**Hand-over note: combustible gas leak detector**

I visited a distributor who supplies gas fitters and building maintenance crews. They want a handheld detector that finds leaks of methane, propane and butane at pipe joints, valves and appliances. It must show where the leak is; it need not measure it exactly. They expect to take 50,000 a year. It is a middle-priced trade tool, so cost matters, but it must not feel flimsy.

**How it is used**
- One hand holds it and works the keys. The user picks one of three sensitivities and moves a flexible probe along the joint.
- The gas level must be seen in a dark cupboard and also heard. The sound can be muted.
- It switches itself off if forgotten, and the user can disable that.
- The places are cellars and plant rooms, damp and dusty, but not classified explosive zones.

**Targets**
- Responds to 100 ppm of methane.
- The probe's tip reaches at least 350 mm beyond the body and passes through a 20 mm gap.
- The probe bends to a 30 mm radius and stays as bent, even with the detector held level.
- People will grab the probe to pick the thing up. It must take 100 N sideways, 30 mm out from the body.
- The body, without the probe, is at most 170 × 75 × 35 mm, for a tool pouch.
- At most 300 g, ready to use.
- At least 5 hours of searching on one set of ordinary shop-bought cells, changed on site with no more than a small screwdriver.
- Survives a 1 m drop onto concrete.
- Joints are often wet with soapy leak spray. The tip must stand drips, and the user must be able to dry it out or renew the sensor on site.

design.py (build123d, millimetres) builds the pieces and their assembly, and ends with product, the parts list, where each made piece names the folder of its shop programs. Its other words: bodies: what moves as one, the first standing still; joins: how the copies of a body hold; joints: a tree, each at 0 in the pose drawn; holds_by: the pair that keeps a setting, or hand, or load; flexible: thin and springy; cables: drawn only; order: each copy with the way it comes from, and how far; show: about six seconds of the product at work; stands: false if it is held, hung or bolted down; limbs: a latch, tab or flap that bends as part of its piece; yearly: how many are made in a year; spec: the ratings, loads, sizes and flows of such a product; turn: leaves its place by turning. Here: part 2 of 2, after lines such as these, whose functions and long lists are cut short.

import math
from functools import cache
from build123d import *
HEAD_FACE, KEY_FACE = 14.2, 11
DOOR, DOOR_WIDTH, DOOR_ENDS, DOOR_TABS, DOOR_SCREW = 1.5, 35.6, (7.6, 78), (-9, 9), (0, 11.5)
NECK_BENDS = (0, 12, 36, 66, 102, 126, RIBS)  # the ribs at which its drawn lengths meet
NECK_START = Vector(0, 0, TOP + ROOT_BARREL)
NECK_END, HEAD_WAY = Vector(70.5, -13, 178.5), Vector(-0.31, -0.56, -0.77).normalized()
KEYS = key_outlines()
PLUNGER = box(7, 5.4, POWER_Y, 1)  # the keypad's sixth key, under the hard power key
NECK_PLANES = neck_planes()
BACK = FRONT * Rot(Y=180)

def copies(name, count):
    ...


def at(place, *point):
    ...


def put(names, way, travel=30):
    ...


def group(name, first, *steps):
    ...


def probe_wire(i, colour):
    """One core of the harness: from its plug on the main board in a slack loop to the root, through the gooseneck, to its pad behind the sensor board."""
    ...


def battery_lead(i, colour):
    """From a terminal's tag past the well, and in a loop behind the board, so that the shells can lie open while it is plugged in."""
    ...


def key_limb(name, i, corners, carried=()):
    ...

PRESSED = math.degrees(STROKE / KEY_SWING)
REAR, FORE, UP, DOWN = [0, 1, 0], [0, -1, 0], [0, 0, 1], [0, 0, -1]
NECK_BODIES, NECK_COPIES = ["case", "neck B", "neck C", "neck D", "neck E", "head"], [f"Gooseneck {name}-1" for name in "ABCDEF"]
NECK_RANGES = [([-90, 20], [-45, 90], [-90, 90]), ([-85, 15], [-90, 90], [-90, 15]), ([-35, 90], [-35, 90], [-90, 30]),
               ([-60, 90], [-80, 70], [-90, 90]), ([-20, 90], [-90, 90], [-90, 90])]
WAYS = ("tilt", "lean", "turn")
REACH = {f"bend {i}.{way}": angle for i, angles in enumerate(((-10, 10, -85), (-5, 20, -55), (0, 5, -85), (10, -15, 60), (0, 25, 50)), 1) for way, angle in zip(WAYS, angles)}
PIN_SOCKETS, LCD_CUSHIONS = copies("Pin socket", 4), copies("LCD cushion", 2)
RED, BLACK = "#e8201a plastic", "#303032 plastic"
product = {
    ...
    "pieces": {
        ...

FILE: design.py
        **{name[:-2]: {"bought": "friction gooseneck tube 7.5 x 4 x 340, holding 0.7 N m, steel, sheathed to 8 in polyolefin, 13 bare at each end",
                       "material": "steel", "finish": BLACK, "grams": 0.4 * (b - a)}
           for name, a, b in zip(NECK_COPIES, NECK_BENDS, NECK_BENDS[1:])},  # one tube
        "Sleeve": {"bought": "polyolefin heat-shrink sleeve 12.7, low-temperature grade (90 C)", "material": "polyolefin", "finish": BLACK, "grams": 0.3},
        "Grommet": {"bought": "NBR sleeve grommet for a 4 mm hole", "material": "rubber NBR", "finish": "black rubber", "grams": 0.1},  # silicone would poison the sensor

        "Gas sensor": {"bought": "tin dioxide gas sensor TGS2611, TO-5 can, heater 5 V 0.28 W", "finish": "steel", "grams": 1.2},
        "Pin socket": {"bought": "closed pin socket 1.4 x 3.5 with a spring clip for 0.55 leads, gold plated", "material": "brass", "finish": "brass", "grams": 0.04},
        "Gauze": {"bought": "stainless gauze disc 11.3", "material": "stainless steel 304", "finish": "steel", "grams": 0.1, "flexible": True},
        "LCD": {"bought": "negative segment LCD 42 x 37, 3 V, 10 pins", "material": "glass", "finish": "#2a2a2e plastic", "grams": 11},
        "Backlight": {"bought": "white LED backlight 42 x 34, 3 V 20 mA", "material": "acrylic", "finish": "white plastic", "grams": 5},
        "Carbon pill": {"bought": "conductive silicone pill 3.5 x 0.5", "material": "silicone", "finish": "black rubber", "grams": 0.01},
        "Cell": {"bought": "CELL AAA"}, "Washer": {"bought": "ISO7089 M8"}, "Nut": {"bought": "ISO4035 M8x1"},
        "Board screw": {"bought": "TAPPING 2.2x6.5"}, "Case screw": {"bought": "TAPPING 2.2x9.5"},
        "Door insert": {"bought": "INSERT M2x4"}, "Door screw": {"bought": "ISO7045 M2x6"},
    },
    "bodies": {"case": [], **{body: [name] for body, name in zip(NECK_BODIES[1:-1], NECK_COPIES[1:])},
               "head": ["Gooseneck F-1", "Sleeve-2", "Tip ferrule-1", "Sensor holder-1", "Sensor board-1", *PIN_SOCKETS, "Sensor seal-1", "Gas sensor-1", "Sensor cap-1", "Gauze-1"]},
    "joins": [
        ["Front grip-1", "Front shell-1", "overmould"], ["Rear grip-1", "Rear shell-1", "overmould"],
        ["Window-1", "Front shell-1", "glue"],  # a frame of double-sided tape
        *[[cushion, "LCD-1", "glue"] for cushion in LCD_CUSHIONS],  # self-adhesive
        ["Door insert-1", "Rear shell-1", "press"], ["Root ferrule-1", "Shoulder cap-1", "press"],  # knurled, and melted in
        *[[pill, "Keypad-1", "overmould"] for pill in copies("Carbon pill", 6)], ["Power key-1", "Keypad-1", "press"],
        ["LCD-1", "Main board-1", "solder"], ["Backlight-1", "Main board-1", "solder"],
        *[[socket, other, how] for socket in PIN_SOCKETS for other, how in (("Sensor board-1", "solder"), ("Gas sensor-1", "clamp"))],
        ["Sensor board-1", "Sensor holder-1", "glue"],  # bedded in epoxy, which seals its seat and anchors the wires behind it
        ["Cell spring-1", "Bridge contact-1", "solder"], ["Cell spring-2", "Bridge contact-2", "solder"], ["Cell spring-3", "Terminal contact-1", "solder"],
        ["Gooseneck A-1", "Root ferrule-1", "crimp"], ["Gooseneck F-1", "Tip ferrule-1", "crimp"],  # drawn before the crimp closes them
        ["Sleeve-1", "Root ferrule-1", "press"], ["Sleeve-2", "Tip ferrule-1", "press"],  # shrunk on with heat after crimping
        ["Tip ferrule-1", "Sensor holder-1", "glue"],  # screwed tight with thread-locker, while the cap unscrews by hand
        ["Collar-1", "Root ferrule-1", "press"], ["Grommet-1", "Root ferrule-1", "press"],
        ["Gauze-1", "Sensor cap-1", "snap"],  # goes in dished, and is pushed flat into its groove
        *[[contact, "Rear shell-1", "press"] for contact in copies("Bridge contact", 2) + copies("Terminal contact", 2)]],
    "joints": [{"name": f"bend {i + 1}", "type": "ball", "on": NECK_BODIES[i], "moves": NECK_BODIES[i + 1], "at": plane.origin, "axis": plane.z_dir,
                "range": dict(zip(WAYS, ranges)), "holds_by": NECK_COPIES[i:i + 2]}
               for i, ranges in enumerate(NECK_RANGES) for plane in [NECK_PLANES[3 * NECK_BENDS[i + 1]]]],
    "limbs": [*[key_limb(name, i, KEYS[i]) for i, name in enumerate(("mid key", "high key", "low key", "mute key", "timer key"))],
              key_limb("power key", 5, PLUNGER, ["Power key-1"])],
    "cables": [*[probe_wire(i, colour) for i, colour in enumerate(("black", "yellow", "blue", "red"))],
               battery_lead(0, "black"), battery_lead(1, "red")],
    # The harness is threaded once the holder is on, soldered to the disc and drawn back, and only then gripped by the grommet.
    # Grips and pills are moulded in place, and probe and battery are plugged in as their groups arrive
    "order": [
        {"put": ["Front shell-1"]}, put("Front grip-1", FORE), put("Window-1, Power key-1", REAR), put(["Keypad-1", *copies("Carbon pill", 6)], REAR),
        group("board", "Main board-1", put("LCD frame-1", FORE), put("Backlight-1", FORE), put("LCD-1", FORE), put(LCD_CUSHIONS, FORE)),
        put("@board", REAR), put(copies("Board screw", 4), REAR),
        group("disc", "Sensor board-1", put(PIN_SOCKETS, HEAD_WAY)), group("nose", "Sensor cap-1", put("Gauze-1", -HEAD_WAY)),
        group("root", "Shoulder cap-1", put("Root ferrule-1", UP), put("Washer-1", DOWN), put("Nut-1", DOWN), put("Collar-1", UP, 40)),
        group("probe", ", ".join(NECK_COPIES), put("Sleeve-1", DOWN), put("@root", DOWN), put("Sleeve-2", HEAD_WAY), put("Tip ferrule-1", HEAD_WAY),
              put("Sensor holder-1", HEAD_WAY), put("@disc", HEAD_WAY), put("Grommet-1", DOWN),
              put("Sensor seal-1", HEAD_WAY), put("Gas sensor-1", HEAD_WAY), put("@nose", HEAD_WAY)),
        put("@probe", REAR),
        group("bridge 1", "Bridge contact-1", put("Cell spring-1", DOWN)), group("bridge 2", "Bridge contact-2", put("Cell spring-2", UP)),
        group("minus", "Terminal contact-1", put("Cell spring-3", DOWN)),
        group("back", "Rear shell-1", *[put(name, REAR) for name in ("Rear grip-1", "Door insert-1", "@bridge 1", "@bridge 2", "@minus", "Terminal contact-2")]),
        put("@back", REAR), put(copies("Case screw", 4), REAR), put(copies("Cell", 3), REAR),
        {"put": ["Battery door-1"], "turn": {"at": at(BACK, 0, DOOR_ENDS[1], HEAD_FACE), "axis": [1, 0, 0], "angle": 8}, "path": [[0, 0.3, -2], [0, 20, 0]]},
        put("Door screw-1", REAR)],
    "show": [{"move": {"power key": PRESSED}, "seconds": 0.5}, {"light": True, "move": {"power key": 0}, "seconds": 0.7},
             {"move": {"high key": PRESSED}, "seconds": 0.4}, {"move": {"high key": 0}, "seconds": 0.4},
             {"move": REACH, "seconds": 2}, {"move": {"bend 1.turn": -40, "bend 5.turn": -50}, "seconds": 1.2}, {"move": dict.fromkeys(REACH, 0), "seconds": 1.5}],
    "stands": False,  # held in the hand, and laid on its back

    "spec": {"volts": 4.5, "watts": 0.5, "run_hours": 6, "grams": 250,
             "hot": {"Gas sensor-1": 60},  # its can; the chip that hangs inside runs at about 300
             "loads": [{"on": "Root ferrule-1", "newtons": 100, "way": way, "at": NECK_START} for way in (REAR, [1, 0, 0])]},
}
